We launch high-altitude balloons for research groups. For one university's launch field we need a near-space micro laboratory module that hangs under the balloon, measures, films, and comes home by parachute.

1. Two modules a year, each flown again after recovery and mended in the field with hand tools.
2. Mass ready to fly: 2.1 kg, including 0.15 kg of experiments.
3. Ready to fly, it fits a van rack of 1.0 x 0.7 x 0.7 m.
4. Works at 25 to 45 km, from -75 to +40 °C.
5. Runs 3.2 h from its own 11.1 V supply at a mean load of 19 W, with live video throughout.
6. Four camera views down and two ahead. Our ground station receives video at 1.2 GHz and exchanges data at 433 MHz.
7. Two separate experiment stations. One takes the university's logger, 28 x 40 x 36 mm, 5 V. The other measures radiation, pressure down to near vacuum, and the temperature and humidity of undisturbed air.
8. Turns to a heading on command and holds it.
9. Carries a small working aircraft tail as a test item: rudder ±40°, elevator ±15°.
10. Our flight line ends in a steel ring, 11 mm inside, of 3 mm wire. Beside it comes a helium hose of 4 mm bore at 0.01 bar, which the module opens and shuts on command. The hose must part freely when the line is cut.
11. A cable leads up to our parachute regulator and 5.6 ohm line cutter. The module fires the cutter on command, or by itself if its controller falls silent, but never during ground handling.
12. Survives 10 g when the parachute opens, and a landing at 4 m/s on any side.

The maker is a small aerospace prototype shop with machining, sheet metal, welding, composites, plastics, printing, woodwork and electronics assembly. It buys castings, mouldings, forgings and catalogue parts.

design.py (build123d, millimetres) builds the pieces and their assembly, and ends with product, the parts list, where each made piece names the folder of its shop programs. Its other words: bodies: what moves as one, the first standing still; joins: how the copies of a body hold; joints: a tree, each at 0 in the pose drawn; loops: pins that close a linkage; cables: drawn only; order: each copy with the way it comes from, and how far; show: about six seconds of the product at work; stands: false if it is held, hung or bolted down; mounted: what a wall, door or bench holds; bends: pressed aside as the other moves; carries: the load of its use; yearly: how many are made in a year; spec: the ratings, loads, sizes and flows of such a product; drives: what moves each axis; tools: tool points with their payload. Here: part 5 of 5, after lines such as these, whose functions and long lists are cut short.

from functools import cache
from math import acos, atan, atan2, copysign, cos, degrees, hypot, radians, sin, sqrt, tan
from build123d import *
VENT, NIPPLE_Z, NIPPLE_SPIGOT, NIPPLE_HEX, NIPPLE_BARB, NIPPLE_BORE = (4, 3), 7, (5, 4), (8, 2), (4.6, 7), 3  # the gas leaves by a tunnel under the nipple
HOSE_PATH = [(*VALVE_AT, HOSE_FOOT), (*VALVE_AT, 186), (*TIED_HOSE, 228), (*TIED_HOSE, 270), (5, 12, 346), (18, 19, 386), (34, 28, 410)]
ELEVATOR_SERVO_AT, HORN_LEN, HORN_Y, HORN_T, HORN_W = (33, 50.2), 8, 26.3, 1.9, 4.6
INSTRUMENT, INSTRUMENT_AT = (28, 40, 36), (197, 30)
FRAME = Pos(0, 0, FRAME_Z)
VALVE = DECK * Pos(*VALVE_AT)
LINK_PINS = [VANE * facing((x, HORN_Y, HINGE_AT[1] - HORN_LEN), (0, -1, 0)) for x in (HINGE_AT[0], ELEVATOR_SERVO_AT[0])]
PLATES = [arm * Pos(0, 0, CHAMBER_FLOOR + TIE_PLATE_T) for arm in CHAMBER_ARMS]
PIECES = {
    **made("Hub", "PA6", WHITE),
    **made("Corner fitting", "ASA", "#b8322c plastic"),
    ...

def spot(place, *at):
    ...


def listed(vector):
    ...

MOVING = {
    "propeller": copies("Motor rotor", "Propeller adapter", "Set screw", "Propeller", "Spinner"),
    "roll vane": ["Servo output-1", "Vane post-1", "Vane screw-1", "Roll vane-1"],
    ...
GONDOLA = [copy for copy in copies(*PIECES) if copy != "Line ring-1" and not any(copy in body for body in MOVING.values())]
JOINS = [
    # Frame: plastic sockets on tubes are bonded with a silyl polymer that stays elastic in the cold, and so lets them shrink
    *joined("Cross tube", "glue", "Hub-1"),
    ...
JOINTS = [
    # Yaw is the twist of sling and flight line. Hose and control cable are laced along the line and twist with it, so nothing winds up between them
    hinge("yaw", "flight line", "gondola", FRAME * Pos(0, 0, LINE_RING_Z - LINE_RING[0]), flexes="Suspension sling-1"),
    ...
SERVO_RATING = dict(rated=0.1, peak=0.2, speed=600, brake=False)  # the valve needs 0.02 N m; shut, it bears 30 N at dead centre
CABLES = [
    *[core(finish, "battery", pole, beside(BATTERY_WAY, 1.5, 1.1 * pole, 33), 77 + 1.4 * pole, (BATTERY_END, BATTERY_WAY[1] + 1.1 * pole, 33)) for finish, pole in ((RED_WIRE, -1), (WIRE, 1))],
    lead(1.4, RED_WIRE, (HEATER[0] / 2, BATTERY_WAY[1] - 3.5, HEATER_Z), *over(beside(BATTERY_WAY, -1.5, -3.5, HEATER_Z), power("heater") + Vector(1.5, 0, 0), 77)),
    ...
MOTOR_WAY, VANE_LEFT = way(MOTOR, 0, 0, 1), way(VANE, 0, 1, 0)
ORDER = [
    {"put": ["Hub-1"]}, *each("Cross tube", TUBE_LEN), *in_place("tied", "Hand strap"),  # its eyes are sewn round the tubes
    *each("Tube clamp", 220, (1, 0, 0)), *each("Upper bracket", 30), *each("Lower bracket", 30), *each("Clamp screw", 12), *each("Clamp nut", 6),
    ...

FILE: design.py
product = {
    "name": "Balloon gondola, a near-space micro laboratory module",
    "yearly": 2,
    "pieces": PIECES,
    "bodies": {"flight line": ["Line ring-1"], "gondola": GONDOLA, **MOVING},
    "joins": JOINS,
    "joints": JOINTS,
    "loops": [{"between": ["push rod", "servo arm"], "at": listed(spot(LINK_PINS[1], 0, 0, -HORN_T / 2)), "axis": listed(VANE_LEFT)}],
    "bends": [["Gas tube-1", "Valve roller-1"]],
    "drives": [
        {"joint": "propeller", "by": ["Motor stator-1", "Motor rotor-1"], "rated": 0.02, "peak": 0.035, "speed": 54000, "brake": False},  # in bursts, cooled by its own wash
        *[{"joint": joint, "by": [f"Servo case-{k}", f"Servo output-{k}"], **SERVO_RATING} for k, joint in enumerate(("roll vane", "elevator servo", "gas valve"), 1)],
    ],
    "cables": CABLES,
    "order": ORDER,
    "show": [
        {"move": {"propeller": 1440, "yaw": 50, "roll vane": 45, "elevator servo": 20}, "seconds": 2},
        {"move": {"propeller": -720, "yaw": -40, "roll vane": -45, "elevator servo": -20, "gas valve": 180}, "seconds": 2.5},
        {"move": {"propeller": 0, "yaw": 0, "roll vane": 0, "elevator servo": 0, "gas valve": 0}, "seconds": 1.5},
        {"light": True, "seconds": 0.5},
    ],
    "tools": [{"on": "Instrument chamber-1", "at": listed(spot(PLATES[0], *INSTRUMENT_AT, 0)), "payload_kg": 0.15}],
    # 10 g when the parachute opens: 0.6 kg on the tray, 0.35 kg on the lid and 1.45 kg at the floor, all through risers and sling
    "carries": [{"on": ["Tray-1"], "newtons": 60}, {"on": ["Lid-1"], "newtons": 35}, {"on": ["Hub-1"], "newtons": 145}],
    "stands": False,
    "mounted": ["Line ring-1"],  # it hangs in the balloon's flight line
    "spec": {"grams": 2100, "volts": 11.1, "watts": 19, "run_hours": 3.2, "use": "outdoor", "celsius": [-75, 40], "hot": {"Battery heater-1": 30, "Reserve heater-1": 30, "Valve heater-1": 10},
             "loads": [{"in": "Case-1", "bar": 0.45}],  # one and a half times the relief valves' setting
             "flows": [{"of": "helium", "bar": 0.01, "in": listed(spot(FRAME, *(Vector(HOSE_PATH[-1]) * 0.9 + Vector(HOSE_PATH[-2]) * 0.1))), "out": listed(spot(VALVE, 0, 0, VENT[1] + 1)),
                        "open": {"gas valve": 0}, "shut": {"gas valve": 180}, "bore": 3}]},
}
